Technicians who fit out 19 inch equipment racks need an M6 nut and screw set for the square holes in the rack's rails. The nut is fitted by hand from behind the rail and must stay there by itself. The screw is then driven from the front, where nobody can reach the nut to hold it. A stripped thread should cost one nut, not a rail. Sets are moved as equipment changes, so removal must not disturb neighbouring fixings.

This is a cheap product, sold in bulk packs, and cost per set matters most. Racks stand indoors in dry air. The maker is a general fastener and small-hardware firm with turning, moulding, presswork, wire forming, cold heading and threading, and has outside heat treaters, platers and metal stockists.

| Item | Target or limit |
|---|---|
| Volume | 5,000,000 sets a year |
| Rail (EIA-310 / IEC 60297) | 9.5 mm square holes, 1.7 to 2.66 mm thick |
| Nearest holes in a column | 12.7 mm apart, all usable |
| Equipment ear | 1.5 to 6 mm thick, holes 6.4 to 7 mm |
| Thread | M6 x 1, full engagement on every stack |
| Driver | Cross, ISO 4757 type H No. 3 |
| Clamp on the rail at 3 N m | 2 kN or more |
| Hand force to fit or remove the nut | 40 N or less |
| Screw off the hole's centre | 0.4 mm accepted in any direction |
| Reach behind the rail's rear face | 15 mm or less |
| Height in front of the ear | 5.5 mm or less |

The designer's answer:

## What 3 N m does to the set

With a torque factor of 0.2, the screw pulls with 3 / (0.2 × 0.006) = 2,500 N. That load runs from the head through the ear and rail to the nut. The nut must also resist turning with no spanner on it. Fitting is a separate case: something has to spring through a 9.5 mm hole under 40 N, then hold itself there.

## A thread that is thick, a spring that is thin

| Layout | At the brief's limits | Result |
|---|---|---|
| One-piece clip, thread formed in spring strip | 0.38 mm strip holds less than half a turn of a 1 mm pitch. Strip three times as thick is 27 times as stiff | Too weak or too stiff |
| Nut welded to a spring clip | Nut cannot shift in the clip, against 0.4 mm wanted; adds a weld | Loses |
| Loose square nut in a sprung cage | Each piece has the thickness its job needs, and the nut can float | Chosen |

The cage is a U of strip: a floor, two walls, and on each wall a shoulder, a neck and an outward lip. The lips hook over the rail's front, and the shoulders sit between rail and nut. Two tabs at each end of the floor shut the nut in the other way.

## Getting through a 9.5 mm hole

The lips span 11.8 mm. One is hooked over an edge of the hole and the other wall is pinched. I estimate about 1.1 mm of travel at each lip on the thickest rail. That takes about 20 N pressed at the top of the wall, or 33 N at its middle.

The floor is weakest beside its screw hole, where 4.1 mm of strip is left: 20 N × 5.05 mm / (4.1 × 0.38² / 6) = 1,020 MPa. This calls for hardened steel. Strip of 0.5 mm would be 2.3 times as stiff and need 46 N even at the top of the wall, so 0.38 mm stays.

The necks are 9.7 mm wide when free, so they press on the hole's sides. The wings are 8.2 mm long, which leaves 0.65 mm at each end of the hole. Shoulder and lip are 2.7 mm apart, enough for the 2.66 mm rail. That rail's edges ride on the bends and push the wings in. The lips then still overlap the rail by about 0.6 mm a side.

## A nut that floats but cannot spin freely

The nut is 11 mm square. It has about 0.7 mm to each wall, 0.27 mm to each pair of tabs and 1.25 mm along the axis. The tabs stop it after about 3.5 degrees of turn. Its diagonal is 14.7 mm and the walls are 12.4 to 12.9 mm apart, so it cannot spin unless they bend. The floor hole is 7.3 mm, which clears the 6 mm screw up to 0.65 mm off centre. If the nut sits a little further out, the screw's chamfered tip still enters the hole and draws the nut back.

Thickness comes from bending between the shoulders. Each half of the load acts about 3.55 mm inside its support: 1,250 × 3.55 / (5 × 4.2² / 6) = 300 MPa. A 3.2 mm thin nut would see 520 MPa, beyond the roughly 340 MPa at which headed low-carbon steel yields. The nut is 4.2 mm thick.

## One screw length for every ear

The thickest stack is a 6 mm ear, a 2.66 mm rail, two layers of strip and the nut: 13.6 mm. A 16 mm screw has full thread to 15 mm. A 12 mm screw stops short. A 20 mm screw would stand 16.4 mm behind the rail on the thinnest stack, over the limit; 16 mm stands 12.4 mm.

The pan head is 12 mm across, so centred screws 12.7 mm apart clear each other. With each 0.4 mm off towards the other, they foul by 12 − 11.9 = 0.1 mm, so the head must come down below 11.9 mm. Its flat face reaches 10.4 mm, 1.7 mm a side beyond a 7 mm hole. A cap screw's 6 mm head would be too high; this dome is 4.6 mm high before the recess takes off its crown.

The cross recess spans 6.6 mm, and its ends slope at 26.5 degrees to seat the driver. Its point stops 0.23 mm above the bearing face, so the recess stays inside the head. The thread sees 2,500 / 20.1 = 124 MPa.

## Making five million with little waste

| Piece | Material | Process | What it asks of the shape |
|---|---|---|---|
| Screw | Cold-heading steel C10C | Head in two blows, roll thread, tumble, zinc | 5.27 mm blank; thread ends short of the head; 0.3 mm fillet under the head; chamfered tip |
| Nut | Cold-heading steel C10C | Upset, square, pierce, tap, zinc | Rounded corners that fall away at the faces; countersinks |
| Cage | Spring strip C67S, 0.38 mm, for which the program's C45 stands | Progressive die, harden and temper, tumble, zinc, bake | One thickness; 0.57 mm inside radii; reliefs where bends meet; stubs where the carrier is cut |

Heading wastes little metal, where turning would cut a 12 mm bar down to a 6 mm shank. The cage is bent soft, because hardened strip would crack at these radii. It is then brought to 46 to 50 HRC. Baking after plating drives out hydrogen, which makes hard steel brittle.

Zinc is 5 µm thick and adds four times that to a pitch diameter. The screw grows from 5.27 to 5.29 mm, and the smallest nut thread shrinks from 5.35 to 5.33 mm, so these still run. The largest 6g screw, 5.32 + 0.02 = 5.34 mm, would bind, so rolling must stay below 5.31 mm. These three pieces need no bought parts, only wire, strip and packaging. The plastic washer that also comes in the pack is left out of the design and its sums.

## Nut in last, tilted

1. The cage is finished with all its tabs up.
2. The nut goes in at 45 degrees, one edge under a shoulder, and swings down past the other neck. I estimate 0.45 mm of spread per wing. Pushed in level, an 11 mm nut would spread necks 8.9 mm apart by 1 mm each and overstrain the floor beside the stubs.
3. Screws, washers and filled cages are counted into packs.
4. At the rack the cage is clipped in, then the screw is started by hand and tightened.

## Check against the brief

The cage modelled below still has necks without windows. This holds up its release, since the clamp on thin rails is missed without them.

| Target | Verdict |
|---|---|
| 5,000,000 a year | Not shown; the processes suit it, but capacity has to be worked out |
| 9.5 mm hole, 1.7 to 2.66 mm rail | Met by nominal size, with 2.74 − 2.66 = 0.08 mm spare on the thickest rail; bend tolerances to be worked out, fit to be tested |
| Holes 12.7 mm apart | Missed by off-centre heads. Cages fit only with the wings at the hole's left and right, where the cage is 12.3 mm along the column and centred cages clear by 0.4 mm. Each can slide 0.65 mm in its hole, so neighbours must be kept near centre: longer wings must hold each slide under 0.4 / 2 = 0.2 mm. Turned a quarter, it is 13.65 mm when free and fouls its neighbour |
| Ears 1.5 to 6 mm, holes 6.4 to 7 mm | Met: 6 mm screw, 10.4 mm flat face, 1.4 mm of thread spare on a 6 mm ear |
| M6, full engagement | Met, 1.4 mm to spare without the washer |
| Type H No. 3 driver | Mouth and end slopes suit it; seating to be tested |
| 2 kN on the rail at 3 N m | About 2.5 kN on a 2.66 mm rail. Missed on thin rails: about 0.9 kN estimated at 2.0 mm, as the necks carry the rest. Windows must weaken the necks until they carry well below 2,500 − 2,000 = 500 N on a 1.7 mm rail, since the 2,500 N rests on an assumed torque factor; their size has to be worked out and tested, as they also cost the cage some grip |
| 40 N by hand | 20 to 33 N estimated; to be tested |
| 0.4 mm off centre | Met along the column, 0.27 + 0.65 = 0.92 mm, or just under 0.27 + 0.2 = 0.47 mm if longer wings cut the slide to just under 0.2 mm. Across it, met by estimate: about 0.7 mm free, and about 0.45 mm on the thickest rail, where the wings are pressed in. Walls 0.4 mm closer together would leave only about 0.45 − 0.4 / 2 = 0.25 mm there. The floor hole clears a screw 0.4 mm off |
| 15 mm behind the rail | Met, 12.4 mm |
| 5.5 mm in front | Met without the washer, under 4.6 mm; the washer must stay within 5.5 − 4.6 = 0.9 mm |
| Dry indoor air | Zinc plated; to be tested |
| Stays in place alone; removal leaves neighbours undisturbed | Necks and lips hold it, and the wings are pinched from the sides; both to be tested. A stripped thread costs the nut, as the rail has none |
| Low cost | Not costed; the cost per set has to be worked out |

Weak spots still open:

- **Notch roots.** Beside the stubs I estimate 1,430 MPa on the thickest rail, against a yield near 1,400 MPa. The notches need a larger radius, sized to stay below yield.
- **Thin rails.** Tightening closes the hooks for good and strains their bends heavily. The cage should still grip that rail, but should not move to a thicker one. Cracking and grip there must be tested. Unless the buyer agrees to keep cages to one rail thickness, the bends must be reshaped so that the hooks spring back open.
- **Seized threads.** The tabs only stop a free-running nut. A seized screw would bend them before the nut's corners reach the walls. They must be stiffened to hold at least 3 N m.
- **Recess flanks.** With only 2 degrees of draft, they will wear the heading punch quickly. The draft must grow as far as the driver allows.

design.py (build123d, millimetres) builds the pieces and their assembly, and ends with product, the parts list, where each made piece names the folder of its shop programs. Its other words: bodies: what moves as one, the first standing still; joints: a tree, each at 0 in the pose drawn; flexible: thin and springy; stops: copies that meet at the end of a range; order: each copy with the way it comes from, and how far; show: about six seconds of the product at work; stands: false if it is held, hung or bolted down; mounted: what a wall, door or bench holds; comes_out: pulls right out; slack: loose by nature, but captive; part_of: the larger machine; limbs: a latch, tab or flap that bends as part of its piece; yearly: how many are made in a year; spec: the ratings, loads, sizes and flows of such a product; turn: leaves its place by turning; tools: tool points with their payload.

FILE: design.py
"""M6 cage nut and screw set for the square holes of 19 inch rack rails."""
from math import cos, radians, sin, sqrt, tan

from build123d import *



THREAD, PITCH = 6, 1  # ISO 261 M6, right hand

# Screw: ISO 7045 pan head, M6 x 16
LENGTH = 16
TIP_D, TIP_L = 4.8, 1
HEAD_D, HEAD_H, DOME_R = 12, 4.6, 10
RIM_R, EDGE_R = 2, 0.8
FILLET_R = 0.3  # under the head
BLANK_D = 5.27  # middle of the 6g pitch diameter, which leaves room for the zinc on screw and nut
PLAIN_L, RUN_OUT = 1, 1.5  # the blank stays unrolled under the head, then rises to the full thread
CROSS_SPAN, END_A = 6.6, 26.5  # at the mouth; the driver seats on the four sloping ends
CROSS_W, CROSS_FLARE, FLUTE_R = 1.15, 4, 1.6
DRAFT = 2
POINT_D, POINT_A = 3.81, 28  # conical floor

# Nut
NUT_W, NUT_H, CORNER_R, NUT_EDGE_R = 11, 4.2, 1, 0.2
FACE_D = 13.8  # outside this circle the corners fall away at 45 degrees
SINK_D = 6.4  # the underside is like the top

# Cage: clips into the 9.5 square hole of an EIA-310 rail, 1.7 to 2.66 thick
T = 0.38  # stock strip
BEND_R = 1.5 * T
CAGE_W, FLOOR_L, WING_L = 13.2, 10.4, 8.2  # the width leaves the nut its float when a thick rail presses the wings in
NECK_W = 9.7  # free width over the necks, which spring against the hole's sides
STEP_H, STEP_R = 4.4, 0.4  # where a wall narrows to its wing
WALL, NECK, LIP = 4.3, 1.6, 0.55  # flats between the bends
LEAN, SHOULDER_A, LIP_A = 3, 85, 85  # from the upright; the shoulders come to lie flat between nut and rail
LIP_R = 0.5
TAB_R = 0.3  # the rear tabs mirror the front ones
TAB_H = 2.3
RELIEF_R = 0.3  # at each corner of the floor, where a tab's bend meets a wall's
STUB_W, STUB_L = 2.6, 0.9  # what is left of the carrier
NOTCH_R = 0.75
HOLE_D = 7.3  # clears a screw 0.65 off centre; the chamfered tip draws a nut from further out back in

MOUTH_Z = HEAD_H - DOME_R + sqrt(DOME_R**2 - CROSS_SPAN**2 / 4)
POINT_Z = MOUTH_Z - (CROSS_SPAN - POINT_D) / 2 / tan(radians(END_A))
APEX_Z = POINT_Z - POINT_D / 2 * tan(radians(POINT_A))
MID_R = BEND_R + T / 2
BEND_H = BEND_R + T
FLOOR_W = CAGE_W - 2 * BEND_H
JOG = (CAGE_W - NECK_W) / 2 + WALL * sin(radians(LEAN))
SHOULDER = (JOG - 2 * MID_R * (1 - cos(radians(SHOULDER_A)))) / sin(radians(SHOULDER_A))
WING = [(90 - LEAN, WALL), (SHOULDER_A + LEAN, SHOULDER), (-SHOULDER_A, NECK), (-LIP_A, LIP)]  # each bend, and the flat after it
TAB = TAB_H - BEND_H
NOTCH_X = STUB_W / 2 + NOTCH_R

AXIS_Z = FLOOR_L / 2 + BEND_H
SCREW_TURN = 24
NUT_LIFT, FLOAT = 0.45, 0.7  # the loose nut's gap to the floor, and its play to each side
PINCH = 7  # degrees: each lip springs in by 1.1, of which it needs 0.85 to pass a rail of 2 and 1.06 for one of 2.66
FLEX_X = NOTCH_X
TILT, TILT_Y, TILT_H = 45, 4, 3  # the nut goes in edge first at this angle, and swings down about this line
SEAT = 0.05  # with no rail between them, the head's round edge meets the lips this far below their tips


def screw_section(crest_d=THREAD):
    """Half of the screw's section; with the crests at the blank's diameter, that before rolling."""
    head_r, crest_r, blank_r = HEAD_D / 2, crest_d / 2, BLANK_D / 2
    rim = (head_r, HEAD_H - DOME_R + sqrt(DOME_R**2 - head_r**2))
    tip_l = TIP_L * (crest_d - TIP_D) / (THREAD - TIP_D)
    with BuildSketch() as section:
        with BuildLine():
            Polyline((0, HEAD_H), (0, -LENGTH), (TIP_D / 2, -LENGTH), (crest_r, tip_l - LENGTH), (crest_r, -RUN_OUT),
                     (blank_r, -PLAIN_L), (blank_r, 0), (head_r, 0), rim)
            RadiusArc(rim, (0, HEAD_H), -DOME_R)
        make_face()
        for corner, radius in ((rim, RIM_R), ((head_r, 0), EDGE_R), ((blank_r, 0), FILLET_R)):
            fillet(section.vertices().sort_by_distance(corner)[0], radius)
    return section.sketch


def recess_punch():
    """The nib that sinks the recess: a drafted cross, cut back to the driver's two cones."""
    reach = POINT_D / 2 + (HEAD_H - POINT_Z) * tan(radians(END_A))
    root_w = CROSS_W + CROSS_SPAN * tan(radians(CROSS_FLARE))
    with BuildPart() as nib:
        with BuildSketch(-Plane.XY.offset(HEAD_H)) as cross:
            with PolarLocations(0, 4):
                Trapezoid(root_w, HEAD_D / 3, 90 - CROSS_FLARE, align=(Align.CENTER, Align.MIN))
            fillet(cross.vertices().sort_by_distance((0, 0))[:4], FLUTE_R)
        extrude(amount=HEAD_H - APEX_Z, taper=DRAFT)
        with BuildSketch(Plane.XZ):
            Polygon((0, APEX_Z), (POINT_D / 2, POINT_Z), (reach, HEAD_H), (0, HEAD_H), align=None)
        revolve(axis=Axis.Z, mode=Mode.INTERSECT)
    return nib.part


def make_screw():
    with BuildPart() as screw:
        with BuildSketch(Plane.XZ):
            add(screw_section())
        revolve(axis=Axis.Z)
        add(recess_punch(), mode=Mode.SUBTRACT)
    return screw.part


def make_nut():
    with BuildPart() as nut:
        with BuildSketch():
            RectangleRounded(NUT_W, NUT_W, CORNER_R)
        extrude(amount=NUT_H)
        fillet(nut.edges().filter_by(Plane.XY), NUT_EDGE_R)
        with BuildSketch(Plane.XZ):
            Polygon((0, 0), (FACE_D / 2, 0), ((FACE_D + NUT_H) / 2, NUT_H / 2), (FACE_D / 2, NUT_H), (0, NUT_H), align=None)
        revolve(axis=Axis.Z, mode=Mode.INTERSECT)
        with Locations(Plane.XY.offset(NUT_H), -Plane.XY):
            CounterSinkHole(THREAD / 2, SINK_D / 2, counter_sink_angle=90)
    return nut.part


def strip_section(start, bends):
    """The strip seen edge on: flat as far as start, then each bend and its flat."""
    with BuildSketch() as section:
        with BuildLine():
            run = Line((0, T / 2), (start, T / 2))
            for angle, flat in bends:
                arc = JernArc(run @ 1, run % 1, MID_R, angle)
                run = PolarLine(arc @ 1, flat, direction=arc % 1)
        trace(line_width=T)
    return section.sketch


def across_strip(edge):
    return abs(edge.length - T) < 1e-6


def make_cage():
    with BuildPart() as cage:
        # Half the floor, a wall and its wing
        with BuildSketch(Plane.XZ):
            add(strip_section(FLOOR_W / 2, WING))
        extrude(amount=FLOOR_L / 2, both=True)
        with BuildSketch(Plane.YZ) as side:
            Rectangle(FLOOR_L, STEP_H, align=(Align.CENTER, Align.MIN))
            Rectangle(WING_L, CAGE_W, align=(Align.CENTER, Align.MIN))
            fillet(side.vertices().group_by(Axis.Y)[1], STEP_R)
        extrude(amount=CAGE_W, mode=Mode.INTERSECT)
        fillet(cage.edges().filter_by(across_strip).group_by(Axis.Z)[-1], LIP_R)
        # A tab at each end keeps the nut in
        for way in (1, -1):
            with BuildSketch(Plane(((NOTCH_X + FLOOR_W / 2) / 2, 0, 0), (0, way, 0), (way, 0, 0))):
                add(strip_section(FLOOR_L / 2, [(90, TAB)]))
            extrude(amount=(FLOOR_W / 2 - NOTCH_X) / 2, both=True)
        mirror(about=Plane.YZ)
        # The carrier's stubs, the notches beside them, the corner reliefs, and the hole for the screw
        with BuildSketch():
            Rectangle(2 * NOTCH_X, FLOOR_L + 2 * STUB_L)
        extrude(amount=T)
        with BuildSketch():
            with GridLocations(2 * NOTCH_X, FLOOR_L + 4 * STUB_L, 2, 2):
                SlotOverall(4 * STUB_L, 2 * NOTCH_R, rotation=90)
            with GridLocations(FLOOR_W, FLOOR_L, 2, 2):
                Circle(RELIEF_R)
            Circle(HOLE_D / 2)
        extrude(amount=TAB_H, mode=Mode.SUBTRACT)
        fillet(cage.edges().filter_by(across_strip).filter_by_position(Axis.Z, TAB_H - T / 2, TAB_H + T / 2), TAB_R)
    return cage.part


CAGE_H = strip_section(FLOOR_W / 2, WING).bounding_box().max.Y
NUT_X = -LENGTH
CAGE_X = NUT_X - NUT_LIFT - T
OUT = -360 * NUT_H / PITCH
HOME = 360 * (SEAT - CAGE_X - CAGE_H) / PITCH


def wing(name, way):
    """One side of the cage as a spring: wing, wall and that side of the floor."""
    x0, x1 = sorted((way * FLEX_X, way * CAGE_W))
    return {"name": name, "of": "Cage-1", "box": [[x0, -FLOOR_L, -T], [x1, FLOOR_L, CAGE_H + T]],
            "at": [CAGE_X + T / 2, way * FLEX_X, AXIS_Z], "axis": [0, 0, -way], "range": [0, PINCH]}


if __name__ == "__main__":
    assembly = Compound(children=[
        Location((CAGE_X, 0, AXIS_Z), (90, 90, 0)) * make_cage(),  # Cage-1
        Location((NUT_X, 0, AXIS_Z), (90, 90, 0)) * make_nut(),  # Nut-1
        Location((0, 0, AXIS_Z), (-SCREW_TURN, 90, 0)) * make_screw(),  # Screw-1
    ])

product = {
    "name": "M6 cage nut and screw set",
    "yearly": 5000000,
    "part_of": "19 inch rack",
    "stands": False,
    "mounted": ["Cage-1"],
    "pieces": {
        "Screw": {"folder": "screw", "material": "cold-heading steel C10C", "finish": "zinc steel",
                  "threads": [{"male": True, "d": THREAD, "pitch": PITCH, "from": [0, 0, -RUN_OUT], "to": [0, 0, -LENGTH]}]},
        "Nut": {"folder": "nut", "material": "cold-heading steel C10C", "finish": "zinc steel",
                "threads": [{"male": False, "d": THREAD, "pitch": PITCH, "from": [0, 0, NUT_H], "to": [0, 0, 0]}]},
        "Cage": {"folder": "cage", "material": "steel C45", "finish": "zinc steel", "flexible": True},
    },
    "bodies": {"cage": ["Cage-1"], "nut": ["Nut-1"], "screw": ["Screw-1"]},
    "joints": [
        # The nut is loose but captive; it also has 0.27 each way to the tabs, 1.25 along the axis and 3.5 degrees of turn
        {"name": "float", "type": "slide", "on": "cage", "moves": "nut", "at": [NUT_X + NUT_H / 2, 0, AXIS_Z], "axis": [0, 1, 0],
         "range": [-FLOAT, FLOAT], "slack": True},
        # In the rack the head stops on the ear, which beds the lips onto the rail; the nut bears on the shoulders behind it
        {"name": "drive", "type": "screw", "on": "nut", "moves": "screw", "at": [0, 0, AXIS_Z], "axis": [-1, 0, 0], "pitch": PITCH,
         "range": [OUT, HOME], "comes_out": True},
    ],
    "limbs": [wing("far wing", 1), wing("near wing", -1)],
    "stops": [
        {"joint": "float", "at": -FLOAT, "between": ["Nut-1", "near wing"]},
        {"joint": "float", "at": FLOAT, "between": ["Nut-1", "far wing"]},
        {"joint": "drive", "at": HOME, "between": ["Screw-1", "far wing"]},
    ],
    "order": [
        {"put": ["Cage-1"]},
        # One edge goes under the far shoulder; the other spreads the wings, which spring shut over it
        {"put": ["Nut-1"], "turn": {"at": [CAGE_X + TILT_H, TILT_Y, AXIS_Z], "axis": [0, 0, 1], "angle": TILT},
         "from": [sin(radians(TILT)), -cos(radians(TILT)), 0], "travel": 15},
        {"put": ["Screw-1"], "from": [1, 0, 0], "travel": 12},
    ],
    "show": [
        {"move": {"far wing": PINCH, "near wing": PINCH}, "seconds": 0.7},
        {"move": {"far wing": 0, "near wing": 0}, "seconds": 0.3},
        {"move": {"float": FLOAT}, "seconds": 0.4},
        {"move": {"float": -FLOAT}, "seconds": 0.6},
        {"move": {"float": 0}, "seconds": 0.4},
        {"move": {"drive": HOME}, "seconds": 4, "steady": True},
    ],
    "spec": {
        "mates": [["Screw-1", "M6"], ["Nut-1", "M6"], ["Cage-1", "EIA-310 square hole 9.5"]],
        "swap": {"pull": [1, 0, 0], "grip": "Screw-1", "release": "drive", "tools": True, "undo": ["Screw-1"]},
        # Tightening torque, and the clamp force that it gives
        "loads": [{"joint": "drive", "newton_metres": 3}, {"on": "Screw-1", "newtons": 2500, "way": [1, 0, 0]}],
        "grams": 10,
    },
}
